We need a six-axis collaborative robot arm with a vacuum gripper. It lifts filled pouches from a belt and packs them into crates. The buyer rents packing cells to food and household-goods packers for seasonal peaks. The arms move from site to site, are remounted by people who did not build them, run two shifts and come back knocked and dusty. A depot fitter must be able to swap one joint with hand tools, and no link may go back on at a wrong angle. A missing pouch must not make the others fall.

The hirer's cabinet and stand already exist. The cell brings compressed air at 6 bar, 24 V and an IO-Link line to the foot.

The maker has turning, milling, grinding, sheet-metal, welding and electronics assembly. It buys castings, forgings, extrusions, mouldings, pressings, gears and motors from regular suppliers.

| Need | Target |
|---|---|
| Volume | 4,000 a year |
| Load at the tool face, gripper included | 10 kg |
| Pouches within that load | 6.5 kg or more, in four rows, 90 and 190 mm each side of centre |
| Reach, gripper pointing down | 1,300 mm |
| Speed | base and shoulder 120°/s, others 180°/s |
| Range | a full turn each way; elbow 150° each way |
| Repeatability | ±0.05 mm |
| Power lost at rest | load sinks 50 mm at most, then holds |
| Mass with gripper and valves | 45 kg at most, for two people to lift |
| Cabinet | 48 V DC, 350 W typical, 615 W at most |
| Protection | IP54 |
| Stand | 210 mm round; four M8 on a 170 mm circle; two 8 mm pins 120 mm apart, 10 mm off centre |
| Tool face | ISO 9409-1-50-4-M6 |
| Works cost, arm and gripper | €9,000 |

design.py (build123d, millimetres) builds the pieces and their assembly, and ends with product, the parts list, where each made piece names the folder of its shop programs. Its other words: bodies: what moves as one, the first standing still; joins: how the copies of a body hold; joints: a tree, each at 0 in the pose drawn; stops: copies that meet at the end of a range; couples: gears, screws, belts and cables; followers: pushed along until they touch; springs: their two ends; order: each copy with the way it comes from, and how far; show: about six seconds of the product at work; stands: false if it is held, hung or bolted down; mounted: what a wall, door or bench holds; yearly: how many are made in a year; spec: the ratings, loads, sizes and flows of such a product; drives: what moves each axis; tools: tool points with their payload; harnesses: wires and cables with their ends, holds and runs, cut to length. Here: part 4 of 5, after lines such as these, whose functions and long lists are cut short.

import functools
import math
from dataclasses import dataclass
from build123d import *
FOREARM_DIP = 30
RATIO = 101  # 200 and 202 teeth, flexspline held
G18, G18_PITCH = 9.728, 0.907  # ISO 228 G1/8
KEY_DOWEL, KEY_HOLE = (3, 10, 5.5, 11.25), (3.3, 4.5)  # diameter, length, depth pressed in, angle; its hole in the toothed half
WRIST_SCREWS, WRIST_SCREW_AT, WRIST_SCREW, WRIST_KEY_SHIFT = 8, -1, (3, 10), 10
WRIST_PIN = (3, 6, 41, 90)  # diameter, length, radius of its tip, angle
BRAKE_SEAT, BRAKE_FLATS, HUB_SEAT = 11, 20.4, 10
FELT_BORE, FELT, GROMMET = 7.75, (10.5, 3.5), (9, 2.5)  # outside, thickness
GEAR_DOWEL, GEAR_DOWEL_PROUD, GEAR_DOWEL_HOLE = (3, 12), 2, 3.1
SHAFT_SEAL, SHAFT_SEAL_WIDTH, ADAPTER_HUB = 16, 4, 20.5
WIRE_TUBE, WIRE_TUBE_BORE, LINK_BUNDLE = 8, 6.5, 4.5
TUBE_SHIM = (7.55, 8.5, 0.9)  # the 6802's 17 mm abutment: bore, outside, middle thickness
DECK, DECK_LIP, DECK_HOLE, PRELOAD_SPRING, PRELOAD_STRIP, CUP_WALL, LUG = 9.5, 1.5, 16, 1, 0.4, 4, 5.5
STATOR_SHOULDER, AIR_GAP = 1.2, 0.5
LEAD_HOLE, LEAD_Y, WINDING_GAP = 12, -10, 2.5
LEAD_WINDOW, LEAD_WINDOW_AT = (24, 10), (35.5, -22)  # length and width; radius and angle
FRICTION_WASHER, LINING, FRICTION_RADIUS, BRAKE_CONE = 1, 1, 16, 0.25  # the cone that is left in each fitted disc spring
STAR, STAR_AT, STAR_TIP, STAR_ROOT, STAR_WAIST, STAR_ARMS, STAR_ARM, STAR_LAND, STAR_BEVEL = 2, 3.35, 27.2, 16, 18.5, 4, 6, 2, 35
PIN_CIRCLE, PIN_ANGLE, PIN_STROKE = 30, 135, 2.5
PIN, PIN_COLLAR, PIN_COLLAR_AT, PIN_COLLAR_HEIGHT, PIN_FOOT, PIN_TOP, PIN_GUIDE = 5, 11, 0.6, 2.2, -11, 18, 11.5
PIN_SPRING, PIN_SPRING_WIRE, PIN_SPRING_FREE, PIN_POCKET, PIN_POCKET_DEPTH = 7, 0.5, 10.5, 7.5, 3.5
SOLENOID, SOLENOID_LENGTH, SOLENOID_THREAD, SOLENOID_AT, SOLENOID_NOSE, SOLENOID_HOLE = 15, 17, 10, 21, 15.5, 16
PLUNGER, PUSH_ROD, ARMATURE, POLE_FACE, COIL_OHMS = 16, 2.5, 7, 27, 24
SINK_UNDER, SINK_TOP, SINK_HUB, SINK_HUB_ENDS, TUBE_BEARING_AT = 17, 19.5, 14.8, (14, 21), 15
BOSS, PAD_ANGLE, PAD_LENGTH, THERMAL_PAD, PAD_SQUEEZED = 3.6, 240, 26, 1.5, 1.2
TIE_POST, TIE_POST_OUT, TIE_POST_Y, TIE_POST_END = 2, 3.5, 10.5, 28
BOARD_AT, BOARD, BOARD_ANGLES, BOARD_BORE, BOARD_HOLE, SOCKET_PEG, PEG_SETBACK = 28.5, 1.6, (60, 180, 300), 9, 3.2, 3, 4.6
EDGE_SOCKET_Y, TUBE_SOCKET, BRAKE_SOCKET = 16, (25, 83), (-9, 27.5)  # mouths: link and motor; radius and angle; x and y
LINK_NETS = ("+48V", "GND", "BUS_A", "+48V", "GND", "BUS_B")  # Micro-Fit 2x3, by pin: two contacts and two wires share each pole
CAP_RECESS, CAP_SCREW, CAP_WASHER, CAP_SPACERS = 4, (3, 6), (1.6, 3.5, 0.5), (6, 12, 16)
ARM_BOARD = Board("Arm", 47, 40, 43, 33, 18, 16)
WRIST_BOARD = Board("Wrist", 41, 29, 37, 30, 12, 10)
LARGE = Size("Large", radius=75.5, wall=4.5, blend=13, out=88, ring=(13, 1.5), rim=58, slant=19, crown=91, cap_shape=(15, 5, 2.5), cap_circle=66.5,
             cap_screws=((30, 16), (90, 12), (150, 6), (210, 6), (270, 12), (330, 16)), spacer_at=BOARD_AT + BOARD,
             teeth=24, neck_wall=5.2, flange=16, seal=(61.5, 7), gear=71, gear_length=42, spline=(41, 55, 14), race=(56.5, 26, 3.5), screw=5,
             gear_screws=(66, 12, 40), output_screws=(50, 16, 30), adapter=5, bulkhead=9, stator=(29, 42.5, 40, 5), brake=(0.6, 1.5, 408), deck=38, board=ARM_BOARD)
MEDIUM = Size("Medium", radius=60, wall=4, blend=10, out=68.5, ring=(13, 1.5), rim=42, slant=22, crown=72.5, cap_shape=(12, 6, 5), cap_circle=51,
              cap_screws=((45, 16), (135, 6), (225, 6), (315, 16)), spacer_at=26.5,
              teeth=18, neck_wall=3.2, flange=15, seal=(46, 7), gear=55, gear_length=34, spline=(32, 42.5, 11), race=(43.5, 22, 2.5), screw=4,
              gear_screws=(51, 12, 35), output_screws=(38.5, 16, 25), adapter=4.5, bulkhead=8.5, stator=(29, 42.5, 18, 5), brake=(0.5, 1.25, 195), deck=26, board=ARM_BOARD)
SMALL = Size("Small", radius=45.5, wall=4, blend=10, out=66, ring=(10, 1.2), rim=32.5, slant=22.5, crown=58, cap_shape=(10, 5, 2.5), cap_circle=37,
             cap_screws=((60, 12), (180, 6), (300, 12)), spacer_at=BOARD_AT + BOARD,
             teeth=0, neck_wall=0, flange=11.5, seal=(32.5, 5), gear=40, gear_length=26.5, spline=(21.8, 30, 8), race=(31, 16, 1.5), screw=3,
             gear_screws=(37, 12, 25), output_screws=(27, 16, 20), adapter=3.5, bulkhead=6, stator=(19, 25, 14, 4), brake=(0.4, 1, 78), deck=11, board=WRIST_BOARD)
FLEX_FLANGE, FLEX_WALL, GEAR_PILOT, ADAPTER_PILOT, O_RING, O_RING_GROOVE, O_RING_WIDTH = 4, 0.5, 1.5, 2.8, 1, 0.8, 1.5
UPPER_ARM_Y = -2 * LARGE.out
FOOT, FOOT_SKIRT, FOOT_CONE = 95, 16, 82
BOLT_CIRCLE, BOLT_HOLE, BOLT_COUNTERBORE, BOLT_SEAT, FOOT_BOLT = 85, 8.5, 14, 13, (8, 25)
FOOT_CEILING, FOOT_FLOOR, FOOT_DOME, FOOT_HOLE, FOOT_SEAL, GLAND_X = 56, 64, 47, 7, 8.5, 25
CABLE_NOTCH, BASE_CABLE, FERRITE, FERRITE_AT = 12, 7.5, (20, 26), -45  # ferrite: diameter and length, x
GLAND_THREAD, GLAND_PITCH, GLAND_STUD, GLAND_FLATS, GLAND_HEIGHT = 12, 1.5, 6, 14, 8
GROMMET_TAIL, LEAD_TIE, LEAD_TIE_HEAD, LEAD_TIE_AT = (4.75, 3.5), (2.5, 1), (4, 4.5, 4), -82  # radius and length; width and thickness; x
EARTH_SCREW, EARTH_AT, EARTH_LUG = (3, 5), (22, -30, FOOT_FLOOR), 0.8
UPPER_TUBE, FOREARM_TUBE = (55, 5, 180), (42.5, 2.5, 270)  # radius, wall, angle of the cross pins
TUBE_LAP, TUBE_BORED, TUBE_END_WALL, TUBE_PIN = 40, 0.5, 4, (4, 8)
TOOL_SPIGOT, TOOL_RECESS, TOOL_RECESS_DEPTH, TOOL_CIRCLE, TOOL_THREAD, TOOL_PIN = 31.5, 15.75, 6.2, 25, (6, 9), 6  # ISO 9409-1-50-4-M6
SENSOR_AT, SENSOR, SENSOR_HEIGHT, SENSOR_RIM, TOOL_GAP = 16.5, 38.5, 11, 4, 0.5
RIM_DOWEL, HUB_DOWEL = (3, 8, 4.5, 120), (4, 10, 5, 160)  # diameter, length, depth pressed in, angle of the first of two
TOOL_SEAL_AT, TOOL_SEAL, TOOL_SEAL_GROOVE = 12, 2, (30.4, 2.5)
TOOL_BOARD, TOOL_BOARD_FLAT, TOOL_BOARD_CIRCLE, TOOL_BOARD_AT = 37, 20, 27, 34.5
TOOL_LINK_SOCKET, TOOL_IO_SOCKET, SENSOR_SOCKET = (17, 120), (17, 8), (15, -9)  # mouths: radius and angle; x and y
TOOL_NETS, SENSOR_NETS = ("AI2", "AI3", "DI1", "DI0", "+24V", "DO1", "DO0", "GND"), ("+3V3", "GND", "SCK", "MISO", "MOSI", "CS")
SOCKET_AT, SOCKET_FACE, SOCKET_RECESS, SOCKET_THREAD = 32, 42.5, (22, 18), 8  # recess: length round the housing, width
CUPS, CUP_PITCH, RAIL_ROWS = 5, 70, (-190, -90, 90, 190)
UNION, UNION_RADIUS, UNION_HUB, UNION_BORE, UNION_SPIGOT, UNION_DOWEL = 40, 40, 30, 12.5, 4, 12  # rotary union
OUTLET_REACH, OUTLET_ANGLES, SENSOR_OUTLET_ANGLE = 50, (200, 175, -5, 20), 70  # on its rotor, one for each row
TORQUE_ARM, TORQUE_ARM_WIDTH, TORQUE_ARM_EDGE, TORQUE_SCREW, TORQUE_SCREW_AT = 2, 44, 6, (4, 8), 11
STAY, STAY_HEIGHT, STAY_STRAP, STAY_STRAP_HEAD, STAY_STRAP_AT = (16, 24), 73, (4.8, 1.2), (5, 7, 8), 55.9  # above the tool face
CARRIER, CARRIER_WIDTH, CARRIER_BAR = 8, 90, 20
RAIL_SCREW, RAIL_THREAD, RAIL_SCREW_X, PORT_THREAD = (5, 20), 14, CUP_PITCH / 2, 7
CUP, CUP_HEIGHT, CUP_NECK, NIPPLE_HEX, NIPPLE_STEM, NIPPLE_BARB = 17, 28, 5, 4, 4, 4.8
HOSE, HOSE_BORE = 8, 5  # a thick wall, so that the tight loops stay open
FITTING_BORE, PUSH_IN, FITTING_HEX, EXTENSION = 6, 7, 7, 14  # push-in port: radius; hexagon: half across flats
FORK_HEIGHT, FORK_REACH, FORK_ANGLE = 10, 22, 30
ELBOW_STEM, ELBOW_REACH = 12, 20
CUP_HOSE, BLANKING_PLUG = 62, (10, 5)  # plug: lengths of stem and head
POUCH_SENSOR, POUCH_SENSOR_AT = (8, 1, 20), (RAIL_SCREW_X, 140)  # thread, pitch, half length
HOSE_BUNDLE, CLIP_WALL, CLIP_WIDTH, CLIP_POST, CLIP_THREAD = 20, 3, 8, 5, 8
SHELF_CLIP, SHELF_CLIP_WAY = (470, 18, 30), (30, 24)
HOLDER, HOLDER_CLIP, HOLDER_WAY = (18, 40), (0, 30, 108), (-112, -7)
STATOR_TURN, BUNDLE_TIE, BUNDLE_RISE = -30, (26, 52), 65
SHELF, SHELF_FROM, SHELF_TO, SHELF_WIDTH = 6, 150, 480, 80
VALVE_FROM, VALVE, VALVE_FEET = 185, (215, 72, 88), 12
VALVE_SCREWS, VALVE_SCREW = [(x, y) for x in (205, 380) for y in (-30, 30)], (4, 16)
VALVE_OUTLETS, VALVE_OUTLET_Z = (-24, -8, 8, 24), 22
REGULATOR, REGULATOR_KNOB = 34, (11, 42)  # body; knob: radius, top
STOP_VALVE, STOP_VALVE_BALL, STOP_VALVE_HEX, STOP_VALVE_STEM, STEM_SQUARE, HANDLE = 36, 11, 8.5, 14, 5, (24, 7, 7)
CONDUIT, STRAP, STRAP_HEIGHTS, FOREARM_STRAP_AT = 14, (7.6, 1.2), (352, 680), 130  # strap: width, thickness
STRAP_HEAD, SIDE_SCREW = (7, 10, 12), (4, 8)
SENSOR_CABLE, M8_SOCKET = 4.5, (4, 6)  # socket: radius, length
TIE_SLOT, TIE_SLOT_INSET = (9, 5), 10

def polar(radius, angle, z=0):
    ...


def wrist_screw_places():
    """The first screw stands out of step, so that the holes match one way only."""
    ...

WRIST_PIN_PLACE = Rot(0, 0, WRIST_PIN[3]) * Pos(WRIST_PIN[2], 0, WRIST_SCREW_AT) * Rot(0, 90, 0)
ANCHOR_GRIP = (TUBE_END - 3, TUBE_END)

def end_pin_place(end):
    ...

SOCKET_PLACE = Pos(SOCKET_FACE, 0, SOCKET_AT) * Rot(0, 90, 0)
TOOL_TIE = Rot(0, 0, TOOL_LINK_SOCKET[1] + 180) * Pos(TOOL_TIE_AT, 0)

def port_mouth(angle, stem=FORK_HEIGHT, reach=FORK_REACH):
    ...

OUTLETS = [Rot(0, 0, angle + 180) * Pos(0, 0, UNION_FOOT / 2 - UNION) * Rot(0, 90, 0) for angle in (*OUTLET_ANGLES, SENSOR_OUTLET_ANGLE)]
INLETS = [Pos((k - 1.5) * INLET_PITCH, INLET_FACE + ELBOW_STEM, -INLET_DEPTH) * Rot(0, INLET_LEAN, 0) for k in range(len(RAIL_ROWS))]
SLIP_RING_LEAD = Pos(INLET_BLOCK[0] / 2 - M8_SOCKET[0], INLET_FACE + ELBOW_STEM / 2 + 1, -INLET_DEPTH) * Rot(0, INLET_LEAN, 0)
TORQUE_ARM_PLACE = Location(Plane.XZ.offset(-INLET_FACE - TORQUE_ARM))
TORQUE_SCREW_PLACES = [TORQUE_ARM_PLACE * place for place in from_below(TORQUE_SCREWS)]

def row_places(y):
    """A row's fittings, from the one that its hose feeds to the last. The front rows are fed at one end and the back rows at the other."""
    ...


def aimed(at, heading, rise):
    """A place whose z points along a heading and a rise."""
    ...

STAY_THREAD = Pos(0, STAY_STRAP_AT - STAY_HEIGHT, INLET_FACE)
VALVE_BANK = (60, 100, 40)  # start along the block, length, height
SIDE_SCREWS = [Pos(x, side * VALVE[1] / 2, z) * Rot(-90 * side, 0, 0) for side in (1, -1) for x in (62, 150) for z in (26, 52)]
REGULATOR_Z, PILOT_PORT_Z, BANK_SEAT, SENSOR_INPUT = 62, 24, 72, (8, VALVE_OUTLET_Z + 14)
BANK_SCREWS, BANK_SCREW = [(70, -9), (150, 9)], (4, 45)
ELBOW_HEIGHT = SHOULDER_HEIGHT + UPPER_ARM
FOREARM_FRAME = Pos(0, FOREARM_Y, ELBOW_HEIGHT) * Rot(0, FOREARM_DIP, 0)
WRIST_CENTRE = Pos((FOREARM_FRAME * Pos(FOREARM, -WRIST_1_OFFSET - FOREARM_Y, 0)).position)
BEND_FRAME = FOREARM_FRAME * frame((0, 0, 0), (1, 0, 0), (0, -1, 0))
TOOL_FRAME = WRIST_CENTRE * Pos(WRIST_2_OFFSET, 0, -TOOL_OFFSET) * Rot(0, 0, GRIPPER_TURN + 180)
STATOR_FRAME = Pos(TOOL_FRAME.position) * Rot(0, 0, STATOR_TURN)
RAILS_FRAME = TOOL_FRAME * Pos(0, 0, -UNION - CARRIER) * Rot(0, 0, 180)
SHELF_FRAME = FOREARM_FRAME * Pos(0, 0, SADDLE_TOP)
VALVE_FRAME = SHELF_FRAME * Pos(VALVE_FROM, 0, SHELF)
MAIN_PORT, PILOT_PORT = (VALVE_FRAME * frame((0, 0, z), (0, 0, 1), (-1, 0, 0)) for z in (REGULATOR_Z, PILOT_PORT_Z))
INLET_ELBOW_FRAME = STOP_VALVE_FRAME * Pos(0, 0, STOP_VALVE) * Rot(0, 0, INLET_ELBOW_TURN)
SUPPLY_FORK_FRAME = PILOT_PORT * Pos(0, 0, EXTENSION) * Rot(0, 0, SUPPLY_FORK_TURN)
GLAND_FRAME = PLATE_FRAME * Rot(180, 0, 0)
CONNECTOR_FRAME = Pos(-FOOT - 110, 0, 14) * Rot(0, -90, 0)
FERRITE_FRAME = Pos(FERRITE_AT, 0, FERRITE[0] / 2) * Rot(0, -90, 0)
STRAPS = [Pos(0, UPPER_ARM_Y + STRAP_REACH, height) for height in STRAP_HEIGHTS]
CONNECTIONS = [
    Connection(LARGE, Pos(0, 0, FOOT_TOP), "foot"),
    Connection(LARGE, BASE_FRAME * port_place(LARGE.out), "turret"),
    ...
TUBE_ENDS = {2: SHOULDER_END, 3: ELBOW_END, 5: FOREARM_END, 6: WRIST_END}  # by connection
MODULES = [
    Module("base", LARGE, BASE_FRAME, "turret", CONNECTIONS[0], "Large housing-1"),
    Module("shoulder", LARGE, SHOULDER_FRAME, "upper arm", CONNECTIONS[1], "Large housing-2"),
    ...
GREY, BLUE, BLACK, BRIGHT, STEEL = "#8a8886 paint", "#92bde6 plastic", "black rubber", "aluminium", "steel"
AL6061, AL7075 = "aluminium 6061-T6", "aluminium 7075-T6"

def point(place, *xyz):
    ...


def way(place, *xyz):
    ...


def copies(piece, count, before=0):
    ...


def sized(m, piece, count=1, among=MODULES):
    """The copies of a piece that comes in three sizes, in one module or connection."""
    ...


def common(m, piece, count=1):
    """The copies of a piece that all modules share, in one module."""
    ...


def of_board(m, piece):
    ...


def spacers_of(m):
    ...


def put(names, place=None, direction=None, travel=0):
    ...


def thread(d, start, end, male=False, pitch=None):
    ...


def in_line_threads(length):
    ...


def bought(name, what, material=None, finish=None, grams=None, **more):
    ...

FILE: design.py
for board in (ARM_BOARD, WRIST_BOARD):
    bought(f"{board.name} thermal pad", f"self-adhesive thermal gap pad {PAD_LENGTH} x {board.pad_width} x {THERMAL_PAD}, 3 W/mK", "silicone", "grey rubber", 1.5)
bought("Wire anchor", f"slit strain relief grommet for {LINK_BUNDLE} mm cable in an {2 * BOARD_BORE} mm hole", "TPE", BLACK, 1.2)
# The wire tube's shoulder is gauged from the motor's rear wall, and its shim chosen to suit. That sets the output encoder's gap to 0.5 +-0.1.
bought("Tube shim", f"ground shim ring 15 x 17, {TUBE_SHIM[2]} +-0.5 chosen in steps of 0.05", STEEL, STEEL, 0.4)
bought("Foot bolt", "mounting bolt M%d x %d, 8.8, with socket head" % FOOT_BOLT, STEEL, "blackened steel", 15)
bought("Wrist screw", "ISO10642 M%dx%d" % WRIST_SCREW)
for name, (d, length, *_) in {"Tool dowel": (TOOL_PIN, UNION_DOWEL), "Sensor rim dowel": RIM_DOWEL, "Sensor hub dowel": HUB_DOWEL, "Key dowel": KEY_DOWEL,
                              "Gear dowel": GEAR_DOWEL, "Tube pin": TUBE_PIN, "Wrist pin": WRIST_PIN}.items():
    bought(name, f"ISO2338 {d}x{length}")
bought("Cap sealing washer", f"NYLON M{CAP_SCREW[0]}")
bought("Foot O-ring", f"ORING {2 * (FOOT_SEAL - O_RING):g}x{O_RING}")
bought("Notch grommet", f"U grommet with a tail, for a {CABLE_NOTCH} mm notch and {BASE_CABLE} mm cable", "rubber NBR", BLACK, 2)
bought("Wire grommet", f"grommet ring {2 * WIRE_TUBE_BORE:g} x {2 * GROMMET[0]} x {GROMMET[1]}", "TPU", "black plastic", 0.4)
bought("Felt ring", f"felt sealing ring {2 * FELT_BORE} x {2 * FELT[0]:g} x {FELT[1]}", "felt", "grey rubber", 0.2)
bought("Bearing snap ring", "snap ring (circlip) SB 37", "spring steel", STEEL, 3, flexible=True)
bought("Journal snap ring", "snap ring (circlip) SW 25", "spring steel", STEEL, 1.3, flexible=True)
bought("Friction lining", f"torque limiter lining {2 * BRAKE_SEAT} x {2 * FRICTION_RADIUS} x {LINING}, organic, dry friction 0.30 to 0.45", "bakelite", "brown plastic", 0.8)
bought("Shaft snap ring", "snap ring (circlip) SW 20", "spring steel", STEEL, 1, flexible=True)
bought("Tool O-ring", f"ORING 60x{TOOL_SEAL}")
bought("Cable gland", f"low cable gland M{GLAND_THREAD} x {GLAND_PITCH} for 7 to 8 mm cable, IP68", "brass", "chrome", 9,
       threads=[thread(GLAND_THREAD, (0, 0, 0), (0, 0, -GLAND_STUD), True, GLAND_PITCH)])
bought("Lead tie", f"cable tie {LEAD_TIE[0]} x 100", "PA6", "black plastic", 0.2, flexible=True)
bought("Base connector", "M23 cable connector, 7 pins, 20 A", "brass", "chrome", 110)
bought("Ferrite", f"snap-on ferrite for {BASE_CABLE} mm cable", "PA6", "black plastic", 25)
bought("Shaft seal", f"radial shaft seal 25 x 32 x {SHAFT_SEAL_WIDTH}", "rubber NBR", BLACK, 3)
bought("Preload wave spring", "wave spring washer 31 x 36.6, 2.5 free, 90 N at 1", "spring steel", STEEL, 1, flexible=True)
# The processor sets the coil's duty from the measured rail, so the forces are the same from 40 to 55 V. The coil has 850 turns.
# It pulls in on a mean 40 V for 0.1 s: 1.67 A give 6.8 N across the open gap, 4.4 N hot, against the spring's 2.3 N.
# It then holds on a mean 6 V, 0.25 A and 1.5 W, with 9.7 N, 6.4 N hot, against 3.7 N.
SOLENOID_NAME = f"tubular push solenoid {SOLENOID} x {SOLENOID_LENGTH}, {PIN_STROKE} mm stroke, {COIL_OHMS} ohm, 48 V at 3% duty, 3 W"
bought("Brake solenoid", SOLENOID_NAME, STEEL, "zinc steel", 19, threads=[thread(SOLENOID_THREAD, (0, 0, SOLENOID_AT), (0, 0, SOLENOID_NOSE), True, 1)])
bought("Solenoid plunger", SOLENOID_NAME, STEEL, STEEL, 2.4)
bought("Motor encoder ring", "magnetic code ring 44 x 54, incremental", STEEL, "blackened steel", 7)
bought("Output encoder ring", "magnetic code ring 31 x 42, absolute", STEEL, "blackened steel", 6)
bought("Motor read head", "incremental magnetic read head 3.3 V", "PBT-GF30", "black plastic", 1)
bought("Output read head", "absolute magnetic read head 3.3 V, 19 bit", "PBT-GF30", "black plastic", 0.5)
bought("Force sensor", "six-axis force sensor, measures 100 N and 10 N m, bears 2000 N and 150 N m, 3.3 V", AL7075, BRIGHT, 110,
       threads=[thread(3, polar(TOOL_BOARD_CIRCLE, angle, TOOL_BOARD_AT), polar(TOOL_BOARD_CIRCLE, angle, TOOL_BOARD_AT - 6)) for angle in BOARD_ANGLES])
bought("Tool socket", "M8 panel socket, 8 pins, 30 V 1.5 A", "brass", "chrome", 5, threads=[thread(SOCKET_THREAD, (0, 0, 0), (0, 0, -5), True, 1)])
STUD_DOWN, STUD_UP = ([thread(G18, (0, 0, 0), (0, 0, end), True, G18_PITCH)] for end in (-PORT_THREAD, PORT_THREAD))
bought("Cup nipple", "suction cup nipple G1/8", AL6061, BRIGHT, 4, threads=STUD_UP)
bought("Suction cup", f"bellows suction cup {2 * CUP}", "silicone", "#b5203c plastic", 7)
bought("Y fitting", f"push-in swivel Y fitting G1/8 for {HOSE} mm hose", "PBT-GF30", "black plastic", 14, threads=STUD_DOWN)
bought("Blanking plug", f"blanking plug for an {HOSE} mm push-in port", "PBT-GF30", "black plastic", 1)
bought("Elbow fitting", f"push-in swivel elbow G1/8 for {HOSE} mm hose", "PBT-GF30", "black plastic", 11, threads=STUD_DOWN)
bought("Cup valve", "vacuum saving valve G1/8, shuts while its cup is uncovered", AL6061, BRIGHT, 5, threads=in_line_threads(EXTENSION))
bought("Pouch sensor", "diffuse photoelectric sensor M8 x 1 with lock nut and lead, 24 V 0.4 W", STEEL, STEEL, 12,
       threads=[thread(POUCH_SENSOR[0], (0, 0, 0), (0, 0, -POUCH_SENSOR[2]), True, POUCH_SENSOR[1])])
UNION_NAME = f"rotary union for ISO 9409-1-50-4-M6, four vacuum passages with {HOSE} mm push-in ports, slip ring of 3 ways 24 V 1 A"
bought("Union rotor", UNION_NAME, AL6061, "#34383c paint", 280)
bought("Union stator", UNION_NAME, AL6061, "#34383c paint", 245,
       threads=[thread(TORQUE_SCREW[0], point(place, 0, 0, -TORQUE_ARM), point(place, 0, 0, -TORQUE_SCREW[1] - 1)) for place in TORQUE_SCREW_PLACES[:2]])
bought("Upper arm strap", "double-loop cable tie 7.6 x 450", "PA6", "black plastic", 5, flexible=True)
bought("Forearm strap", "cable tie 7.6 x 300", "PA6", "black plastic", 3, flexible=True)
bought("Holder strap", "cable tie 7.6 x 370", "PA6", "black plastic", 3.5, flexible=True)
bought("Stay strap", f"cable tie {STAY_STRAP[0]} x 370", "PA6", "#8a8886 plastic", 2, flexible=True)
bought("Stay", f"strap-on saddle mount with an M{TORQUE_SCREW[0]} thread", AL6061, "black paint", 7,
       threads=[thread(TORQUE_SCREW[0], point(STAY_THREAD, 0, 0, 0), point(STAY_THREAD, 0, 0, -TORQUE_SCREW[1]))])
bought("Hose holder", f"strap-on hose holder {HOSE_BUNDLE} with a lockable swivel ring", "PA6-GF30", "black plastic", 17)
bought("Hose clip", f"hose clip {HOSE_BUNDLE} with a lockable swivel ring, on an M{CLIP_THREAD} post", AL6061, BRIGHT, 10, threads=[thread(CLIP_THREAD, (0, 0, 0), (0, 0, -SHELF), True)])
bought("Valve block", "four-channel vacuum ejector block, 6 bar", "PA6-GF30", "#302e32 plastic", 950,
       threads=[thread(VALVE_SCREW[0], (x - VALVE_FROM, y, 0), (x - VALVE_FROM, y, VALVE_FEET)) for x, y in VALVE_SCREWS]
       + [thread(SIDE_SCREW[0], point(place, 0, 0, 0), point(place, 0, 0, -SIDE_SCREW[1] - 1)) for place in SIDE_SCREWS]
       + [thread(BANK_SCREW[0], (x, y, BANK_SEAT), (x, y, BANK_SEAT - 11)) for x, y in BANK_SCREWS]
       + [thread(G18, (0, 0, z), (10, 0, z), pitch=G18_PITCH) for z in (REGULATOR_Z, PILOT_PORT_Z)])
bought("Valve bank", "bank of four pilot valves 24 V 4 W", "PA6-GF30", "#4cc47c plastic", 240)
bought("Port nipple", "hexagon extension nipple G1/8, nickel-plated", "brass", "chrome", 14, threads=in_line_threads(EXTENSION))
bought("Regulator", "pressure regulator G1/8 with gauge, 10 bar", "PA6-GF30", "black plastic", 95, threads=in_line_threads(REGULATOR))
bought("Stop valve", "ball valve G1/8 with butterfly handle, 16 bar", "brass", "brass", 68, threads=in_line_threads(STOP_VALVE))
bought("Stop valve handle", "ball valve G1/8 with butterfly handle, 16 bar", "PA6-GF30", "black plastic", 2)

CUP_COUNT = CUPS * len(RAIL_ROWS)
UPPER_TUBE_PIECES = ["Upper tube-1", "Shoulder tube end-1", "Elbow tube end-1"]
FOREARM_TUBE_PIECES = ["Forearm tube-1", "Forearm tube end-1", "Wrist tube end-1"]
*FITTINGS, SUPPLY_FORK = copies("Y fitting", CUP_COUNT + 1)
STOP_VALVE_PIECES, BLANKING_PLUGS = ["Stop valve-1", "Stop valve handle-1"], copies("Blanking plug", len(RAIL_ROWS))
UPPER_PINS, FOREARM_PINS = copies("Tube pin", 2), copies("Tube pin", 2, 2)
STRAP_COPIES, FOOT_BOLTS = [*copies("Upper arm strap", 2), "Forearm strap-1", "Holder strap-1", "Stay strap-1"], copies("Foot bolt", 4)
bodies = {
    "foot": ["Foot-1", "Cable gland-1", "Base connector-1", "Ferrite-1", "Gland plate-1", "Foot O-ring-1", "Notch grommet-1", "Lead tie-1", "Earth screw-1",
             *copies("Gland plate screw", 2), *FOOT_BOLTS],
    "turret": [],
    "upper arm": [*UPPER_TUBE_PIECES, *UPPER_PINS, *STRAP_COPIES[:2]],
    "forearm": ["Elbow bend-1", *FOREARM_TUBE_PIECES, *FOREARM_PINS, "Upper saddle-1", "Lower saddle-1", "Valve shelf-1", "Valve block-1", "Valve bank-1", "Regulator-1",
                *copies("Saddle screw", 2), *copies("Valve screw", 4), *copies("Bank screw", 2), *copies("Valve side screw", 8), STRAP_COPIES[2],
                *copies("Port nipple", 2), *STOP_VALVE_PIECES, SUPPLY_FORK, "Elbow fitting-1", "Hose clip-1"],
    "first wrist link": ["Hose holder-1", STRAP_COPIES[3]],
    "second wrist link": ["Union stator-1", "Torque arm-1", *copies("Torque arm screw", 3), "Stay-1", STRAP_COPIES[4]],
    "hand": ["Tool housing-1", "Tool plate-1", "Tool O-ring-1", "Force sensor-1", "Tool board-1", "Tool socket-1", *copies("Tool dowel", 2), "Union rotor-1", "Carrier-1", "Pouch sensor-1",
             *copies("Sensor rim screw", 6), *copies("Sensor hub screw", 4), *copies("Tool board screw", 3), *copies("Gripper screw", 4), *copies("Cup rail", 4),
             *copies("Sensor rim dowel", 2), *copies("Sensor hub dowel", 2), *copies("Rail screw", 8), *copies("Cup nipple", CUP_COUNT), *copies("Suction cup", CUP_COUNT),
             *copies("Cup valve", CUP_COUNT), *FITTINGS, *BLANKING_PLUGS],
}
LINKS = list(bodies)
joins = [[end, tube, "glue"] for tube, *ends in (UPPER_TUBE_PIECES, FOREARM_TUBE_PIECES) for end in ends]
joins += [[strap, tube, "tie"] for strap, tube in zip(STRAP_COPIES, ("Upper tube-1", "Upper tube-1", "Forearm tube-1", "Long port housing-1", "Small housing-2"))]
joins += [["Holder strap-1", "Hose holder-1", "tie"], ["Stay strap-1", "Stay-1", "tie"]]
joins += [[cup, nipple, "press"] for cup, nipple in zip(copies("Suction cup", CUP_COUNT), copies("Cup nipple", CUP_COUNT))]
joins += [[dowel, seat, "press"] for name, seat in (("rim", "Tool housing-1"), ("hub", "Tool plate-1")) for dowel in copies(f"Sensor {name} dowel", 2)]
joins += [["Notch grommet-1", "Foot-1", "glue"], ["Lead tie-1", "Notch grommet-1", "tie"]]
joins += [["Tool dowel-2", "Carrier-1", "press"], [*STOP_VALVE_PIECES, "press"], *([plug, last, "press"] for plug, last in zip(BLANKING_PLUGS, FITTINGS[CUPS - 1::CUPS]))]
joins += [[pin, seat, "press"] for pins, (tube, *ends) in ((UPPER_PINS, UPPER_TUBE_PIECES), (FOREARM_PINS, FOREARM_TUBE_PIECES)) for pin, end in zip(pins, ends) for seat in (tube, end)]
joins += [[f"Key dowel-{k}", seat, "press"] for k, seat in enumerate(("Foot-1", *copies("Large housing", 2), "Medium housing-1", "Elbow bend-1", "Elbow bend-1"), 1)]
joins += [[f"Wrist pin-{k}", seat, "press"] for k, seat in enumerate(("Wrist tube end-1", *copies("Small output flange", 3)), 1)]
joints, rotor_joints, brake_joints, stops, followers, springs, couples, drives, order = ([] for _ in range(9))
# N m that both motor and gear (72% efficient) give without end, the controller's torque limit, and degrees a second.
# The gears bear 433, 204 and 70 N m repeatedly, and 281, 140 and 51 on average while they run.
RATINGS = {LARGE: (281, 330, 120), MEDIUM: (140, 150, 180), SMALL: (35, 54, 180)}
ELBOW_FOLD = 165  # the module itself turns 360 degrees each way, but here the wrist nears the base
FRONT, REAR = (0, 0, -1), (0, 0, 1)

for k, m in enumerate(MODULES):
    s, inner, outer = m.size, LINKS[k], LINKS[k + 1]
    (stator,), (rotor,), (shaft,), (adapter,), (cam,), (hat,), (spline,), (flange,), (tube,), (sink,) = (
        sized(m, name) for name in ("stator", "rotor", "motor shaft", "adapter plate", "wave generator", "flexspline", "circular spline", "output flange", "wire tube", "heat sink plate"))
    front, rear, steady = ([*common(m, f"{name} bearing inner ring"), *common(m, f"{name} bearing outer ring")] for name in ("Front", "Rear", "Tube"))
    races = sized(m, "output bearing inner ring") + sized(m, "output bearing outer ring")
    (motor_hub,), (motor_ring,), (output_hub,), (output_ring,) = (common(m, f"{side} encoder {name}") for side in ("Motor", "Output") for name in ("hub", "ring"))
    (board,), (star,), washers = of_board(m, "drive board"), common(m, "Brake star"), common(m, "Friction washer", 2)
    heads, solenoid = common(m, "Motor read head") + common(m, "Output read head"), common(m, "Brake solenoid") + common(m, "Solenoid plunger")
    fixing, turning = sized(m, "gear screw", s.gear_screws[1]), sized(m, "output screw", s.output_screws[1])
    (felt,), (bore_ring,), (journal_ring,), (shaft_ring,), (grommet,), (dowel,) = (
        common(m, name) for name in ("Felt ring", "Bearing snap ring", "Journal snap ring", "Shaft snap ring", "Wire grommet", "Gear dowel"))
    (anchor,), linings, discs = common(m, "Wire anchor"), common(m, "Friction lining", 2), sized(m, "brake disc spring", 2)
    board_fixings = spacers_of(m) + (common(m, "Board screw", 3) if s.board is ARM_BOARD else [])

    bodies[m.body] += [m.housing, stator, adapter, hat, races[1], sink, board, front[1], rear[1], steady[1], bore_ring, dowel, anchor, *fixing, *heads, solenoid[0], *board_fixings,
                       *of_board(m, "thermal pad"), *common(m, "Heat sink screw", 3), *sized(m, "output seal"), *sized(m, "gear O-ring"),
                       *(common(m, name)[0] for name in ("Preload wave spring", "Shaft seal", "Pin spring"))]
    bodies[m.output.body] += [flange, tube, spline, races[0], steady[0], output_hub, output_ring, felt, grommet, *common(m, "Tube shim"), *turning, *sized(m, "flange O-ring")]
    bodies[f"{m.joint} rotor"] = [shaft, rotor, cam, front[0], rear[0], motor_hub, motor_ring, journal_ring, shaft_ring, *washers, *linings, *discs, *sized(m, "brake shim")]
    joins += [[stator, m.housing, "glue"], [rotor, shaft, "glue"], [motor_ring, motor_hub, "glue"], [output_ring, output_hub, "glue"],
              *([piece, shaft, "press"] for piece in (cam, front[0], rear[0], motor_hub)), *([piece, tube, "press"] for piece in (flange, steady[0], output_hub)),
              [grommet, flange, "press"], [anchor, board, "press"], [dowel, m.housing, "press"], *([lining, washer, "glue"] for lining, washer in zip(linings, washers)),
              [front[1], adapter, "press"], [*sized(m, "output seal"), m.housing, "press"], [*common(m, "Shaft seal"), adapter, "press"],
              *([head, board, "solder"] for head in heads), [*of_board(m, "thermal pad"), sink, "glue"]]

    at, axis = point(m.frame, 0, 0, s.gear_back - s.race[1] / 2), [abs(v) for v in way(m.frame, *REAR)]
    span = [-ELBOW_FOLD - 90 - FOREARM_DIP, ELBOW_FOLD - 90 - FOREARM_DIP] if m.joint == "elbow" else [-360, 360]
    joints.append({"name": m.joint, "type": "hinge", "on": inner, "moves": outer, "at": at, "axis": axis, "range": span})
    rotor_joints.append({"name": f"{m.joint} rotor", "type": "hinge", "on": m.body, "moves": f"{m.joint} rotor", "at": point(m.frame, 0, 0, s.seat), "axis": axis})
    couples.append({"follows": f"{m.joint} rotor", "drive": m.joint, "ratio": RATIO if m.body == inner else -RATIO, "between": [cam, spline], "unit": True})
    drives.append({"joint": m.joint, "by": [stator, rotor], **dict(zip(("rated", "peak", "speed"), RATINGS[s])), "brake": True})

    # Under power the plunger holds the pin's collar below the star. Without, the spring lifts it between the star's arms, and the star slips to a stop.
    # At full speed the pin needs 3.2 ms of the 3.7 between two arms. The upper washer is gauged from the hub's shoulder, and the shim chosen to leave the springs 0.5 +-0.05 to flat.
    # Over the linings' range of friction the star then slips at 3.3 to 5.1, 1.6 to 2.4 or 0.6 to 1 N m. At the joint that is 338, 160 and 63 N m at least
    # (333, 156 and 59 after 0.15 of wear), and with the gear's loss 709, 340 and 136 at most, under the gears' momentary 841, 369 and 143.
    (pin,), guide = common(m, "Brake pin"), m.deck * Pos(polar(PIN_CIRCLE, PIN_ANGLE))
    push, catch, slip = (f"{m.joint} brake {name}" for name in ("plunger", "pin", "star"))
    bodies.update({push: solenoid[1:], catch: [pin], slip: [star]})
    stroke = {"type": "slide", "on": m.body, "at": point(guide, 0, 0, PIN_TOP), "axis": way(guide, *REAR), "range": [0, PIN_STROKE]}
    brake_joints += [{"name": push, "moves": push, **stroke, "holds_by": solenoid}, {"name": catch, "moves": catch, **stroke},
                     {"name": slip, "type": "hinge", "on": f"{m.joint} rotor", "moves": slip, "at": point(m.deck, 0, 0, STAR_AT + STAR / 2), "axis": axis,
                      "holds_by": [linings[1], star]}]
    stops += [{"joint": push, "at": end, "between": solenoid} for end in stroke["range"]]
    followers.append({"joint": catch, "between": [pin, solenoid[1]], "toward": 1})
    springs.append({"copy": common(m, "Pin spring")[0], "from": [m.body, point(guide, 0, 0, -PIN_POCKET_DEPTH)], "to": [catch, point(guide, 0, 0, PIN_COLLAR_AT)]})

    step = lambda names, direction, travel=2 * s.out: put(names, m.frame, direction, travel)
    order += [
        {"group": f"{m.joint} shaft", "steps": [put([shaft]), step([rotor], FRONT), step(rear, REAR)]},
        {"group": f"{m.joint} adapter", "steps": [put([adapter]), step(front, REAR, 20), step([bore_ring], REAR, 20), step(sized(m, "gear O-ring"), FRONT, 20)]},
        {"group": f"{m.joint} flange", "steps": [put([flange]), step([tube], REAR, 20), step([felt], REAR), step([grommet], FRONT, 20)]},
        {"group": f"{m.joint} lower washer", "steps": [put(washers[:1]), step(linings[:1], REAR, 20)]},
        {"group": f"{m.joint} upper washer", "steps": [put(washers[1:]), step(linings[1:], FRONT, 20)]},
        {"group": f"{m.joint} board", "steps": [put([board]), step(heads, FRONT, 20)]},
        {"group": f"{m.joint} module", "steps": [
            put([m.housing]),
            *(step(names, FRONT) for names in (
                [dowel], [stator], common(m, "Preload wave spring"), [f"@{m.joint} shaft"], [f"@{m.joint} adapter"], [journal_ring], common(m, "Shaft seal"),
                [cam, hat, spline, *races], fixing, sized(m, "flange O-ring"), sized(m, "output seal"), [f"@{m.joint} flange"], turning)),
            *(step(names, REAR, s.crown + 10) for names in (
                common(m, "Pin spring"), common(m, "Brake pin"), [f"@{m.joint} lower washer"], [star], [f"@{m.joint} upper washer"], discs[:1], discs[1:], sized(m, "brake shim"),
                [motor_hub], [shaft_ring], [motor_ring], common(m, "Tube shim"), steady, [sink], common(m, "Heat sink screw", 3), solenoid, [output_hub], [output_ring],
                of_board(m, "thermal pad"), [f"@{m.joint} board"], board_fixings))]},
    ]


def closing(k):
    """The steps that close one connection: clamp or screws, then the flat ring."""
    c = CONNECTIONS[k]
    if c.size.teeth:
        steps = [put(sized(c, "tapped clamp half", among=CONNECTIONS), c.frame, (0, -1, 0), c.size.radius),
                 put(sized(c, "plain clamp half", among=CONNECTIONS), c.frame, (0, 1, 0), c.size.radius), put(copies("Clamp screw", 2, 2 * k), c.frame, (0, 1, 0), 60)]
    else:
        screws = copies("Wrist screw", WRIST_SCREWS, WRIST_SCREWS * sum(not other.size.teeth for other in CONNECTIONS[:k]))
        steps = [put([screw], c.frame * place, REAR, 15) for screw, place in zip(screws, wrist_screw_places())]
    steps.append({"put": sized(c, "flat ring", among=CONNECTIONS), "in_place": "opened"})  # endless: it waits stretched on the housing and is slid over
    bodies[c.body] += [name for step in steps for name in step["put"]]
    return steps


def pilot_seal(k):
    """The O-ring and the key dowel of a clamp connection."""
    c = CONNECTIONS[k]
    names = sized(c, "pilot O-ring", among=CONNECTIONS) + copies("Key dowel", 1, k)
    bodies[c.body] += names
    return put(names, c.frame, REAR, 10)


def slide_ring(k):
    c = CONNECTIONS[k + 6]
    bodies[c.body].append(f"Slide ring-{k}")
    return put([f"Slide ring-{k}"], c.frame, FRONT, 20)


def wrist_pin(k):
    """The pin that lets a wrist connection close one way only."""
    c = CONNECTIONS[k + 5]
    bodies[c.body].append(f"Wrist pin-{k}")
    return put([f"Wrist pin-{k}"], c.frame * WRIST_PIN_PLACE, REAR, 10)


def capping(m):
    before = sum(len(other.size.cap_screws) for other in MODULES[:MODULES.index(m)])
    washers, screws = (copies(name, len(m.size.cap_screws), before) for name in ("Cap sealing washer", "Cap screw"))
    bodies[m.body] += sized(m, "gasket") + sized(m, "cap") + washers + screws
    return [put(names, m.frame, REAR, m.size.radius + 10) for names in (common(m, "Wire anchor"), sized(m, "gasket"), sized(m, "cap"), washers, screws)]


order += [
    *({"group": name, "steps": [put([tube]), put([near], CONNECTIONS[k].frame, FRONT, 60), put([far], CONNECTIONS[k].frame, REAR, 60),
                                put(pins, CONNECTIONS[k].frame * end_pin_place(TUBE_ENDS[k]), REAR, 20)]}
      for name, (tube, near, far), pins, k in (("upper tube", UPPER_TUBE_PIECES, UPPER_PINS, 2), ("forearm tube", FOREARM_TUBE_PIECES, FOREARM_PINS, 5))),
    {"group": "sensor", "steps": [put(["Tool plate-1"]), put(["Tool O-ring-1"], TOOL_FRAME, REAR, 10), put(copies("Sensor hub dowel", 2), TOOL_FRAME, REAR, 20),
                                  put(["Force sensor-1"], TOOL_FRAME, REAR, 20), put(copies("Sensor hub screw", 4), TOOL_FRAME, REAR, 30)]},
    {"group": "tool flange", "steps": [put(["Tool housing-1"]),
                                       *(put(names, TOOL_FRAME, REAR, 60) for names in (
                                           copies("Sensor rim dowel", 2), ["@sensor"], copies("Sensor rim screw", 6), ["Tool board-1"], copies("Tool board screw", 3))),
                                       put(["Tool socket-1"], TOOL_FRAME, (1, 0, 0), 20)]},
    {"group": "valves", "steps": [put(["Valve shelf-1"]), put(["Valve block-1"], SHELF_FRAME, REAR, 20), put(copies("Valve screw", 4), SHELF_FRAME, FRONT, 20),
                                  put(["Valve bank-1"], SHELF_FRAME, REAR, 50), put(copies("Bank screw", 2), SHELF_FRAME, REAR, 60), put(["Hose clip-1"], SHELF_FRAME, REAR, 20),
                                  *(put(names, MAIN_PORT, REAR, 120) for names in (copies("Port nipple", 2), ["Regulator-1"], STOP_VALVE_PIECES, ["Elbow fitting-1"], [SUPPLY_FORK])),
                                  *(put(copies("Valve side screw", 4, 4 * k), SHELF_FRAME, (0, side, 0), 20) for k, side in enumerate((1, -1)))]},
    {"group": "cup frame", "steps": [put(["Carrier-1"]), put(["Tool dowel-2"], TOOL_FRAME, REAR, 20), put(copies("Cup rail", 4), TOOL_FRAME, FRONT, 20), put(copies("Rail screw", 8), TOOL_FRAME, REAR, 30),
                                     *(put(names, TOOL_FRAME, REAR, 60) for names in (copies("Cup valve", CUP_COUNT), FITTINGS, ["Pouch sensor-1"])),
                                     *(put([plug], RAILS_FRAME * row_places(y)[-1] * port_mouth(FORK_ANGLE), REAR, 15) for plug, y in zip(BLANKING_PLUGS, RAIL_ROWS)),
                                     put(copies("Cup nipple", CUP_COUNT), TOOL_FRAME, FRONT, 20), put(copies("Suction cup", CUP_COUNT), TOOL_FRAME, FRONT, 20)]},
    {"group": "union", "steps": [put(["Union rotor-1", "Union stator-1"]), put(["Tool dowel-1"], TOOL_FRAME, REAR, 20),
                                 put(["Torque arm-1"], STATOR_FRAME, REAR, 20), put(copies("Torque arm screw", 2), STATOR_FRAME, (0, 1, 0), 30)]},
    {"group": "gland", "steps": [put(["Gland plate-1"]), put(["Cable gland-1"], GLAND_FRAME, REAR, 20)]},
    {"group": "sealed elbow", "steps": [put(["@elbow module"]), pilot_seal(3)]},
    {"group": "sealed bend", "steps": [put(["Elbow bend-1"]), pilot_seal(4), pilot_seal(5)]},
    put(["Foot-1"]), *(put(names, GLAND_FRAME, REAR, 80) for names in (["Foot O-ring-1"], ["@gland"], copies("Gland plate screw", 2), ["Notch grommet-1"])),
    put(["Base connector-1"], CONNECTOR_FRAME, REAR, 20), put(["Ferrite-1"], GLAND_FRAME, REAR, 30),  # both come on the base lead, as do gland and grommet
    {"put": ["Lead tie-1"], "in_place": "tied"}, put(FOOT_BOLTS, Pos(), REAR, 80),
    put(["Earth screw-1"], Pos(), REAR, 40), pilot_seal(0), put(["@base module"], CONNECTIONS[0].frame, REAR, 30), *closing(0),
    pilot_seal(1), put(["@shoulder module"], CONNECTIONS[1].frame, REAR, 30), *closing(1),
    pilot_seal(2), put(["@upper tube"], CONNECTIONS[2].frame, REAR, 30), *closing(2),
    put(["@sealed elbow"], CONNECTIONS[3].frame, FRONT, 30), *closing(3),
    put(["@sealed bend"], CONNECTIONS[4].frame, FRONT, 30), *closing(4),
    put(["@forearm tube"], CONNECTIONS[5].frame, REAR, 30), *closing(5),
    wrist_pin(1), put(["@wrist 1 module"], CONNECTIONS[6].frame, FRONT, 30), *closing(6),
    slide_ring(1), wrist_pin(2), put(["@wrist 2 module"], CONNECTIONS[7].frame, FRONT, 30), *closing(7),
    slide_ring(2), wrist_pin(3), put(["@wrist 3 module"], CONNECTIONS[8].frame, FRONT, 30), *closing(8),
    slide_ring(3), wrist_pin(4), put(["@tool flange"], CONNECTIONS[9].frame, FRONT, 30), *closing(9),
    *(step for m in MODULES for step in capping(m)),
    put(["Upper saddle-1"], SHELF_FRAME, REAR, 40), put(["Lower saddle-1"], SHELF_FRAME, FRONT, 40), put(["@valves"], SHELF_FRAME, REAR, 40),
    put(copies("Saddle screw", 2), SHELF_FRAME, REAR, 120),
    put(["Hose holder-1"], WRIST_CENTRE, REAR, 40), put(["Stay-1"], STATOR_FRAME, (0, 1, 0), 20), {"put": STRAP_COPIES, "in_place": "tied"},

    *(put(names, TOOL_FRAME, FRONT, 100) for names in (["@union"], ["@cup frame"], copies("Gripper screw", 4))),
    put(["Torque arm screw-3"], STATOR_FRAME, (0, 1, 0), 20),
]

# ---------------------------------------------------------------- wiring
# Supply: 48 V from the control cabinet through the base connector, behind the cabinet's slow 10 A fuse. The controller plans each move within 615 W
#   (13 A for seconds, 8 A without end), so a joint has its full torque or its full speed, not both. Two contacts and two wires share each pole of a link:
#   4 A each without end and 5 A at the fuse's rating, on 5 A contacts. A slow 6 A fuse at J2 of each wrist board guards the pairs of AWG22 beyond.
#   Each drive board makes 12 V for its gates and 3.3 V for its logic. The tool board makes 3.3 V, and a switched and metered 24 V behind a 1.5 A fuse: 1 A, or 2 A for a second.
# Stops: the stop button brakes with the motors, into the cabinet's resistor, and then cuts the supply (category 1). If the rail leaves 40 to 55 V,
#   either processor of a joint shuts off its gates and drops its brake pin; a suppressor on each board takes what is left in the windings.
# Earth: the base lead's earth core and screen go to a lug in the foot. 0 V is earthed in the cabinet only. Each board joins it to its housing
#   through 1 megohm and 10 nF, so no working current passes the bearings or the earth core.
# Link: 48 V and an RS-485 pair run from board to board, in at J1 (side port) or J2 (wire tube) and out at the other. Their plugs pass the wire tubes.
# Each motor: three half bridges of its own board, by its leads to J3. Each brake solenoid: a 2.5 A fuse and two switches in series, by its leads to J4.
# Both encoders of a joint: read heads soldered under its board. Tool socket and force sensor: J2 and J3 of the tool board.
# Valves: 24 V 0.7 A and an IO-Link line from the cabinet, by the valve cable, which shares a sleeve with the air line. The vacuum switches and the pouch sensor report over that line.
# Air: the supply forks at the block's pilot port, and goes on through stop valve and regulator to the ejectors.
# Vacuum hoses and sensor cable cross one joint at a time. A loop from the shelf's clip to the holder winds a full turn each way round wrist 1, and a loop from
#   the holder to the torque arm does so round wrist 2. Far out both still bend on 16 to 17 mm instead of 40, so they must grow.
#   The rotary union and its slip ring take them through wrist 3.
LINK_WIRES = [("AWG18 PTFE", 8)] * 4 + [("AWG22 silicone", amps) for amps in (5, 4, 1.2)]  # wire and amps of a pole, from the base out
MOTOR_WIRES = {LARGE: ("AWG14", 19, 63), MEDIUM: ("AWG16", 15, 63), SMALL: ("AWG20", 4.5, 60)}  # size, amps, length
LINK_LENGTHS = (350, 420, 615, 765, 245, 275, 196)
WRIST_LOOPS = (580, 570)
FEED_HOSES = {90: (232, (115, 0, 22), (172, 35, 50), (178, 76, 66)), 190: (288, (120, 50, 18), (175, 110, 40), (182, 172, 68))}  # by row: length, and its way
SOCKET_TO_TIE, SOCKET_TO_ANCHOR, BRAKE_LEADS, LINK_PLUG_AT = {ARM_BOARD: 19, WRIST_BOARD: 25}, 34, 30, 3.7


def end_on(copy, by, place, at, out, **more):
    return {"on": copy, "by": by, "at": point(place, *at), "out": way(place, *out), **more}


def hold_at(place, at, along, **more):
    return {**more, "at": point(place, *at), "along": way(place, *along)}


def socket_of(m, ref, **more):
    return {"board": of_board(m, "drive board")[0], "ref": ref, **more}


def link_socket(m, by_port):
    height = BOARD_AT + BOARD + LINK_PLUG_AT
    at, out = ((m.size.board.flat - m.size.board.setback, EDGE_SOCKET_Y, height), (1, 0, 0)) if by_port else (polar(*TUBE_SOCKET, height), polar(-1, TUBE_SOCKET[1]))
    return socket_of(m, "J1" if by_port else "J2", at=point(m.deck, *at), out=way(m.deck, *out), keyed="the tie post keeps the lead for J1 from reaching J2")


def link_hold(m, by_port):
    """The tie on the heat sink's post, or the anchor over the wire tube."""
    board, (anchor,) = m.size.board, common(m, "Wire anchor")
    if by_port:
        return hold_at(m.deck, (board.flat + TIE_POST_OUT + 1, EDGE_SOCKET_Y, (SINK_TOP + TIE_POST_END) / 2), REAR, tie=sized(m, "heat sink plate")[0])
    return hold_at(m.deck, (0, 0, sum(ANCHOR_GRIP) / 2), REAR, by=anchor, after=anchor)


def led(place, *points):
    return [point(place, *xyz) for xyz in points]


def down_the_tube(m):
    return led(m.frame, (0, 0, m.size.seat), (0, 0, m.size.web))


def into_the_port(m):
    s = m.size
    return led(m.frame, (s.stator[1] + CUP_WALL + 7, 12, s.deck))


def slack_turn(m, beyond, radius, start, end):
    """One loose turn round a joint's axis, in the port of the module beyond its output flange. It winds and unwinds with the joint."""
    leaves = (m.frame.inverse() * Pos(*into_the_port(beyond)[0])).position
    angle, sweep = math.degrees(math.atan2(leaves.Y, leaves.X)), (0.6, 1, 1, 1, 1, 1)
    return led(m.frame, *(polar(radius * out, angle + 60 * k, m.size.web - start - (end - start) * k / len(sweep)) for k, out in enumerate(sweep)))


def link_wires(k, start, end):
    (wire, amps), fused = LINK_WIRES[k], k > 0 and MODULES[k - 1].size.board is WRIST_BOARD
    cores = {"+48V": (f"{wire} red", amps / 2), "GND": (f"{wire} black", amps / 2), "BUS_A": ("AWG26 twisted silicone white", 0.1), "BUS_B": ("AWG26 twisted silicone blue", 0.1)}
    return [["+48V_OUT>+48V" if fused and net == "+48V" else net, f"{start}.{pin}", f"{end}.{pin}", *cores[net]] for pin, net in enumerate(LINK_NETS, 1)]


def link(k, near_by_port, far_by_port, between=()):
    """The six wires from one joint's board to the next: four loose power wires, and the bus as a twisted pair. They leave a joint by its wire tube or by its side port."""
    sides = {"near": (MODULES[k - 1], near_by_port), "far": (MODULES[k], far_by_port)}
    out, back = (into_the_port(m) if by_port else down_the_tube(m) for m, by_port in sides.values())
    return {"name": f"Link to {MODULES[k].joint}", "after": "@sealed elbow" if MODULES[k].size is MEDIUM else f"@{MODULES[k].joint} module",
            "ends": {name: link_socket(*side) for name, side in sides.items()}, "holds": {f"{name} hold": link_hold(*side) for name, side in sides.items()},
            "runs": [{"via": ["near hold", LINK_LENGTHS[k], *out, *between, *back[::-1], "far hold"], **({"cover": "braid"} if near_by_port and far_by_port else {})},
                     *([name, SOCKET_TO_TIE[m.size.board] if by_port else SOCKET_TO_ANCHOR, f"{name} hold"] for name, (m, by_port) in sides.items())],
            "wires": link_wires(k, "near", "far")}


def motor_leads(m):
    """They leave the winding's end face, and are threaded ahead of the stator through the window in the motor's rear wall."""
    s, (size, amps, length) = m.size, MOTOR_WIRES[m.size]
    face = s.ceiling - WINDING_GAP
    if s is SMALL:
        root, out, row = (math.sqrt((s.stator[1] - STATOR_SHOULDER - 1) ** 2 - LEAD_Y ** 2), LEAD_Y, face), (1, 0, 0.3), (0, 1, 0)
    else:
        root, out, row = polar(*LEAD_WINDOW_AT, face), REAR, polar(1, LEAD_WINDOW_AT[1] + 90)
    return {"name": f"Motor leads of {m.joint}", "after": f"@{m.joint} board",
            "ends": {"motor": end_on(sized(m, "stator")[0], "lead", m.frame, root, out, row=way(m.frame, *row)), "drive": socket_of(m, "J3")},
            "runs": [["motor", length, point(m.deck, s.board.flat + 6, -EDGE_SOCKET_Y, SINK_TOP), "drive"]],
            "wires": [[phase, f"motor.{pin}", f"drive.{pin}", f"{size} silicone {colour}", amps] for pin, (phase, colour) in enumerate(zip("UVW", ("red", "white", "black")), 1)]}


def brake_leads(m):
    """They leave the middle of the solenoid's rear face, so they reach their socket at whatever angle its thread stops."""
    return {"name": f"Brake leads of {m.joint}", "after": f"@{m.joint} board",
            "ends": {"coil": end_on(common(m, "Brake solenoid")[0], "lead", m.deck, polar(PIN_CIRCLE, PIN_ANGLE, SOLENOID_AT + SOLENOID_LENGTH), REAR), "drive": socket_of(m, "J4")},
            "runs": [["coil", BRAKE_LEADS, "drive"]],
            "wires": [["+48V_BRAKE", "coil.1", "drive.1", "AWG26 PTFE red", 0.25], ["BRAKE", "coil.2", "drive.2", "AWG26 PTFE black", 0.25]]}


def hose(start, end):
    return {"kind": f"blue PU hose {HOSE}x{HOSE_BORE}", "d": HOSE, "from": start, "to": end}


def hose_between(name, start, end, *run):
    """One hose from mouth to mouth; each end is a copy and the place of its mouth."""
    return {"name": name, "ends": {key: end_on(copy, "fitting", place, (0, 0, 0), REAR) for key, (copy, place) in zip("ab", (start, end))},
            "runs": [["a", *run, "b"]], "cables": [hose("a", "b")]}


def row_hoses(row):
    """The hose from the union to a row's first cup, and a loop from each cup to the next."""
    y, (length, *points) = RAIL_ROWS[row], FEED_HOSES[abs(RAIL_ROWS[row])]
    port = lambda column, angle: (FITTINGS[CUPS * row + column], RAILS_FRAME * row_places(y)[column] * port_mouth(angle))
    return [hose_between(f"Feed hose {row + 1}", ("Union rotor-1", TOOL_FRAME * OUTLETS[row] * Pos(0, 0, OUTLET_REACH)), port(0, -FORK_ANGLE),
                         length, *led(RAILS_FRAME * Rot(0, 0, 180 * (y < 0)), *points)),
            *(hose_between(f"Cup hose {row + 1}.{k + 1}", port(k, FORK_ANGLE), port(k + 1, -FORK_ANGLE), CUP_HOSE) for k in range(CUPS - 1))]


base, wrist_3 = MODULES[0], MODULES[-1]
BASE_SLACK = led(Pos(0, 0, FOOT_FLOOR), (27, 10, 16), (10, 35, 20), (-22, 33, 17), (-37, 6, 13), (-22, -10, 13), (-4, -3, 22))  # a loop in the foot that shares the twist
TOOL_PLUG_LEVEL = TOOL_FRAME * Pos(0, 0, TOOL_BOARD_AT + BOARD + LINK_PLUG_AT)
TOOL_SLACK = led(TOOL_PLUG_LEVEL, polar(10, 170, 8), polar(15, 110, 8), polar(16, 55, 7), polar(17, 0, 6), polar(15, 315, 3))
TOOL_PINS = list(zip(range(1, 9), TOOL_NETS, ("white", "brown", "green", "yellow", "grey", "pink", "blue", "red")))  # DIN 47100 colours
harnesses = [
    {"name": "Base lead", "after": "@base module",  # fine-stranded PUR cable that bears 4 diameters at rest; it turns on 31 mm under the gland
     "ends": {"cabinet": end_on("Base connector-1", "M23 7", CONNECTOR_FRAME, (0, 0, 0), FRONT, drawn="Base connector-1"),
              "strip": hold_at(Pos(), (GLAND_X, 0, FOOT_FLOOR + 1), REAR, by="strip"), "drive": {**link_socket(base, False), "fitted_in_place": True},
              "earth": end_on("Earth screw-1", "ring M3", Pos(), EARTH_AT, (-1, 0, 0), row=list(REAR), after="Earth screw-1")},
     "holds": {"gland": hold_at(GLAND_FRAME, (0, 0, 0), REAR, by="Cable gland-1"), "ferrite": hold_at(FERRITE_FRAME, (0, 0, 0), REAR, by="Ferrite-1"),
               "notch": hold_at(Pos(), (4 - FOOT, 0, CABLE_NOTCH / 2), (1, 0, 0), by="Notch grommet-1"), "anchor": link_hold(base, False)},
     "runs": [["cabinet", 115, "notch", 46.5, "ferrite", 95, [13, 0, 21], "gland", 13, "strip", LINK_LENGTHS[0], *BASE_SLACK, *down_the_tube(base)[::-1], "anchor", SOCKET_TO_ANCHOR, "drive"],
              ["strip", 59, *led(Pos(0, 0, FOOT_FLOOR), (14, -8, 12), (0, -20, 4)), "earth"]],
     "cables": [{"kind": "5x0.75 + 2x0.14 screened robot cable", "d": BASE_CABLE, "from": "cabinet", "to": "strip",  # the screen's drain wire is spliced to the earth core
                 "cores": [*([net, str(pin), str(pin), wire.split()[-1], amps] for pin, (net, _, _, wire, amps) in enumerate(link_wires(0, "", ""), 1)), ["PE", "7", "7", "green-yellow", 0]]}],
     "wires": [*link_wires(0, "strip", "drive"), ["PE", "strip.7", "earth.1", "AWG18 PTFE green-yellow"]]},
    link(1, True, False, slack_turn(MODULES[1], base, 30, 24, 30)[::-1]),
    link(2, True, True),
    link(3, False, True, led(BEND_FRAME, (0, 0, 55), (18, 0, 18), (70, 0, 0))),
    *(link(k, False, True, slack_turn(MODULES[k - 1], MODULES[k], radius, 12, 18)) for k, radius in ((4, 14), (5, 19))),
    {"name": "Link to tool", "after": "@tool flange",
     "ends": {"near": link_socket(wrist_3, False),
              "far": {"board": "Tool board-1", "ref": "J1", "after": "Tool board-1", "at": point(TOOL_PLUG_LEVEL, *polar(*TOOL_LINK_SOCKET)), "out": way(TOOL_FRAME * TOOL_TIE, 1, 0, 0)}},
     "holds": {"anchor": link_hold(wrist_3, False), "tie": hold_at(TOOL_PLUG_LEVEL * TOOL_TIE, (0, 0, -1), (1, 0, 0), tie="Tool board-1", after="Tool board-1")},
     "runs": [["near", SOCKET_TO_ANCHOR, "anchor", LINK_LENGTHS[6], *down_the_tube(wrist_3), *TOOL_SLACK, "tie", 12.2, "far"]], "wires": link_wires(6, "near", "far")},
    *map(motor_leads, MODULES),
    *map(brake_leads, MODULES),
    {"name": "Tool socket leads", "after": "Tool socket-1",
     "ends": {"socket": end_on("Tool socket-1", "lead", TOOL_FRAME * SOCKET_PLACE, (0, 0, -5), FRONT), "board": {"board": "Tool board-1", "ref": "J2", "fitted_in_place": True}},
     "runs": [["socket", 23, "board"]],
     "wires": [[net, f"socket.{pin}", f"board.{pin}", f"AWG26 PTFE {colour}", 1 if pin in (5, 8) else 0.1] for pin, net, colour in TOOL_PINS]},
    {"name": "Force sensor leads", "after": "Tool board-1",
     "ends": {"sensor": end_on("Force sensor-1", "lead", TOOL_FRAME, (27, SENSOR_SOCKET[1], SENSOR_AT + SENSOR_HEIGHT), REAR), "board": {"board": "Tool board-1", "ref": "J3"}},
     "runs": [["sensor", 16, "board"]],
     "wires": [[net, f"sensor.{pin}", f"board.{pin}", f"AWG28 PTFE {colour}", 0.05] for pin, (net, colour) in enumerate(zip(SENSOR_NETS, ("red", "black", "yellow", "green", "blue", "white")), 1)]},
    {"name": "Vacuum hoses",  # the thin sensor cable stays in the bundle all the way, so that it winds with it
     "ends": {**{f"ejector {k}": end_on("Valve block-1", "fitting", VALVE_FRAME, (VALVE[0] + 10, y, VALVE_OUTLET_Z), (1, 0, 0)) for k, y in enumerate(VALVE_OUTLETS, 1)},
              **{f"union {k}": end_on("Union stator-1", "fitting", STATOR_FRAME * inlet, (0, 0, ELBOW_REACH), REAR) for k, inlet in enumerate(INLETS, 1)},
              "input": end_on("Valve block-1", "M8 3", VALVE_FRAME, (VALVE[0] + M8_SOCKET[1], *SENSOR_INPUT), (1, 0, 0)),
              "slip ring": end_on("Union stator-1", "lead", STATOR_FRAME * SLIP_RING_LEAD, (0, 0, ELBOW_REACH), REAR)},
     "holds": {"shelf": hold_at(SHELF_FRAME * Pos(0, 0, SHELF) * aimed(SHELF_CLIP, *SHELF_CLIP_WAY), (0, 0, 0), REAR, by="Hose clip-1"),
               "holder": hold_at(WRIST_CENTRE * aimed(HOLDER_CLIP, *HOLDER_WAY), (0, 0, 0), REAR, by="Hose holder-1"),
               "arm": hold_at(STATOR_FRAME * TORQUE_ARM_PLACE, (*BUNDLE_TIE, -HOSE_BUNDLE / 2 - 0.5), polar(1, BUNDLE_RISE), tie="Torque arm-1")},
     "runs": [*([f"ejector {k}", length, "shelf"] for k, length in enumerate((79, 70, 65, 65), 1)), ["input", 39, "shelf"],
              {"via": ["shelf", WRIST_LOOPS[0], *led(WRIST_CENTRE, (20, 180, 124), (80, 220, 120), (140, 237, 112), (167, 195, 106), (115, 135, 103), (35, 95, 100)), "holder",
                       WRIST_LOOPS[1], *led(WRIST_CENTRE, (25, -50, 92), (100, -95, 90), (185, -65, 80), (222, 5, 50), (216, 60, 0)), "arm"], "cover": "ties"},
              *(["arm", length, f"union {k}"] for k, length in enumerate((70, 60, 52, 52), 1)), ["arm", 55, "slip ring"]],
     "cables": [*(hose(f"ejector {k}", f"union {k}") for k in range(1, 5)), {"kind": "3x0.25 robot cable", "d": SENSOR_CABLE, "from": "input", "to": "slip ring", "amps": 0.1}]},
    *(harness for row in range(len(RAIL_ROWS)) for harness in row_hoses(row)),
    {"name": "Pouch sensor lead",
     "ends": {"sensor": end_on("Pouch sensor-1", "lead", RAILS_FRAME, (*POUCH_SENSOR_AT, CARRIER + POUCH_SENSOR[2]), REAR),
              "slip ring": end_on("Union rotor-1", "M8 3", TOOL_FRAME * OUTLETS[-1], (0, 0, UNION_RADIUS + M8_SOCKET[1]), REAR)},
     "runs": [["sensor", 90, "slip ring"]], "cables": [{"kind": "3x0.14 sensor cable", "d": 3, "from": "sensor", "to": "slip ring", "amps": 0.1}]},
    hose_between("Regulator hose", (SUPPLY_FORK, SUPPLY_FORK_FRAME * port_mouth(FORK_ANGLE)), ("Elbow fitting-1", INLET_ELBOW_FRAME * port_mouth(90, ELBOW_STEM, ELBOW_REACH)), 100),
    {"name": "Valve supply",  # it comes from the cell in a loop beside the foot, which follows base and shoulder over their whole ranges
     "ends": {"cell": {"by": "open", "body": "foot", "at": [-260, 100, 10], "out": [-1, 0, 0]},
              "air": end_on(SUPPLY_FORK, "fitting", SUPPLY_FORK_FRAME * port_mouth(-FORK_ANGLE), (0, 0, 0), REAR),
              "valves": end_on("Valve bank-1", "lead", VALVE_FRAME, (VALVE_BANK[0] + 6, -VALVE[1] / 2, BANK_SEAT + 5), (0, -1, 0))},
     "holds": {**{name: hold_at(place, (0, 0, 0), REAR, by=strap) for name, place, strap in zip(("shoulder", "elbow"), STRAPS, STRAP_COPIES)},
               "shelf": hold_at(SHELF_FRAME, (SHELF_FROM + TIE_SLOT_INSET, -(SHELF_WIDTH + CONDUIT + 1) / 2, SHELF / 2), (1, 0, -0.6), tie="Valve shelf-1"),
               "spare": hold_at(FOREARM_FRAME * Rot(70, 0, 0), (FOREARM_STRAP_AT + STRAP[0] / 2, 0, FOREARM_TUBE[0] + STRAP[1] + HOSE / 2 + 0.3), (1, -0.3, 0), tie=STRAP_COPIES[2])},
     "runs": [{"via": ["cell", 1540, *led(STRAPS[0], (-420, 240, -340), (-540, 130, -340), (-520, -60, -340), (-390, -150, -338), (-270, -120, -335), (-190, -40, -305), (-150, 0, -245), (-98, 0, -162), (-76, 0, -102), (-40, 3, -45)), "shoulder", 329, "elbow", 570,
                       *led(Pos(0, UPPER_ARM_Y + 66, ELBOW_HEIGHT), (-60, 0, -55), (-92, 0, 25), (-72, 0, 105), (-15, 5, 138), (62, 15, 105), (115, 22, 25)), "shelf"], "cover": "braid"},
              ["shelf", 84, *led(FOREARM_FRAME, (174, -52, 36), (160, -50, 14)), "spare", 145, *led(FOREARM_FRAME, (100, -40, 42), (108, -30, 78)), "air"],
              ["shelf", 160, *led(FOREARM_FRAME, (195, -52, 52), (228, -58, 90), (246, -58, 128)), "valves"]],
     "cables": [hose("cell", "air"), {"kind": "5x0.25 robot cable", "d": 4.5, "from": "cell", "to": "valves", "amps": 0.7}]},
]
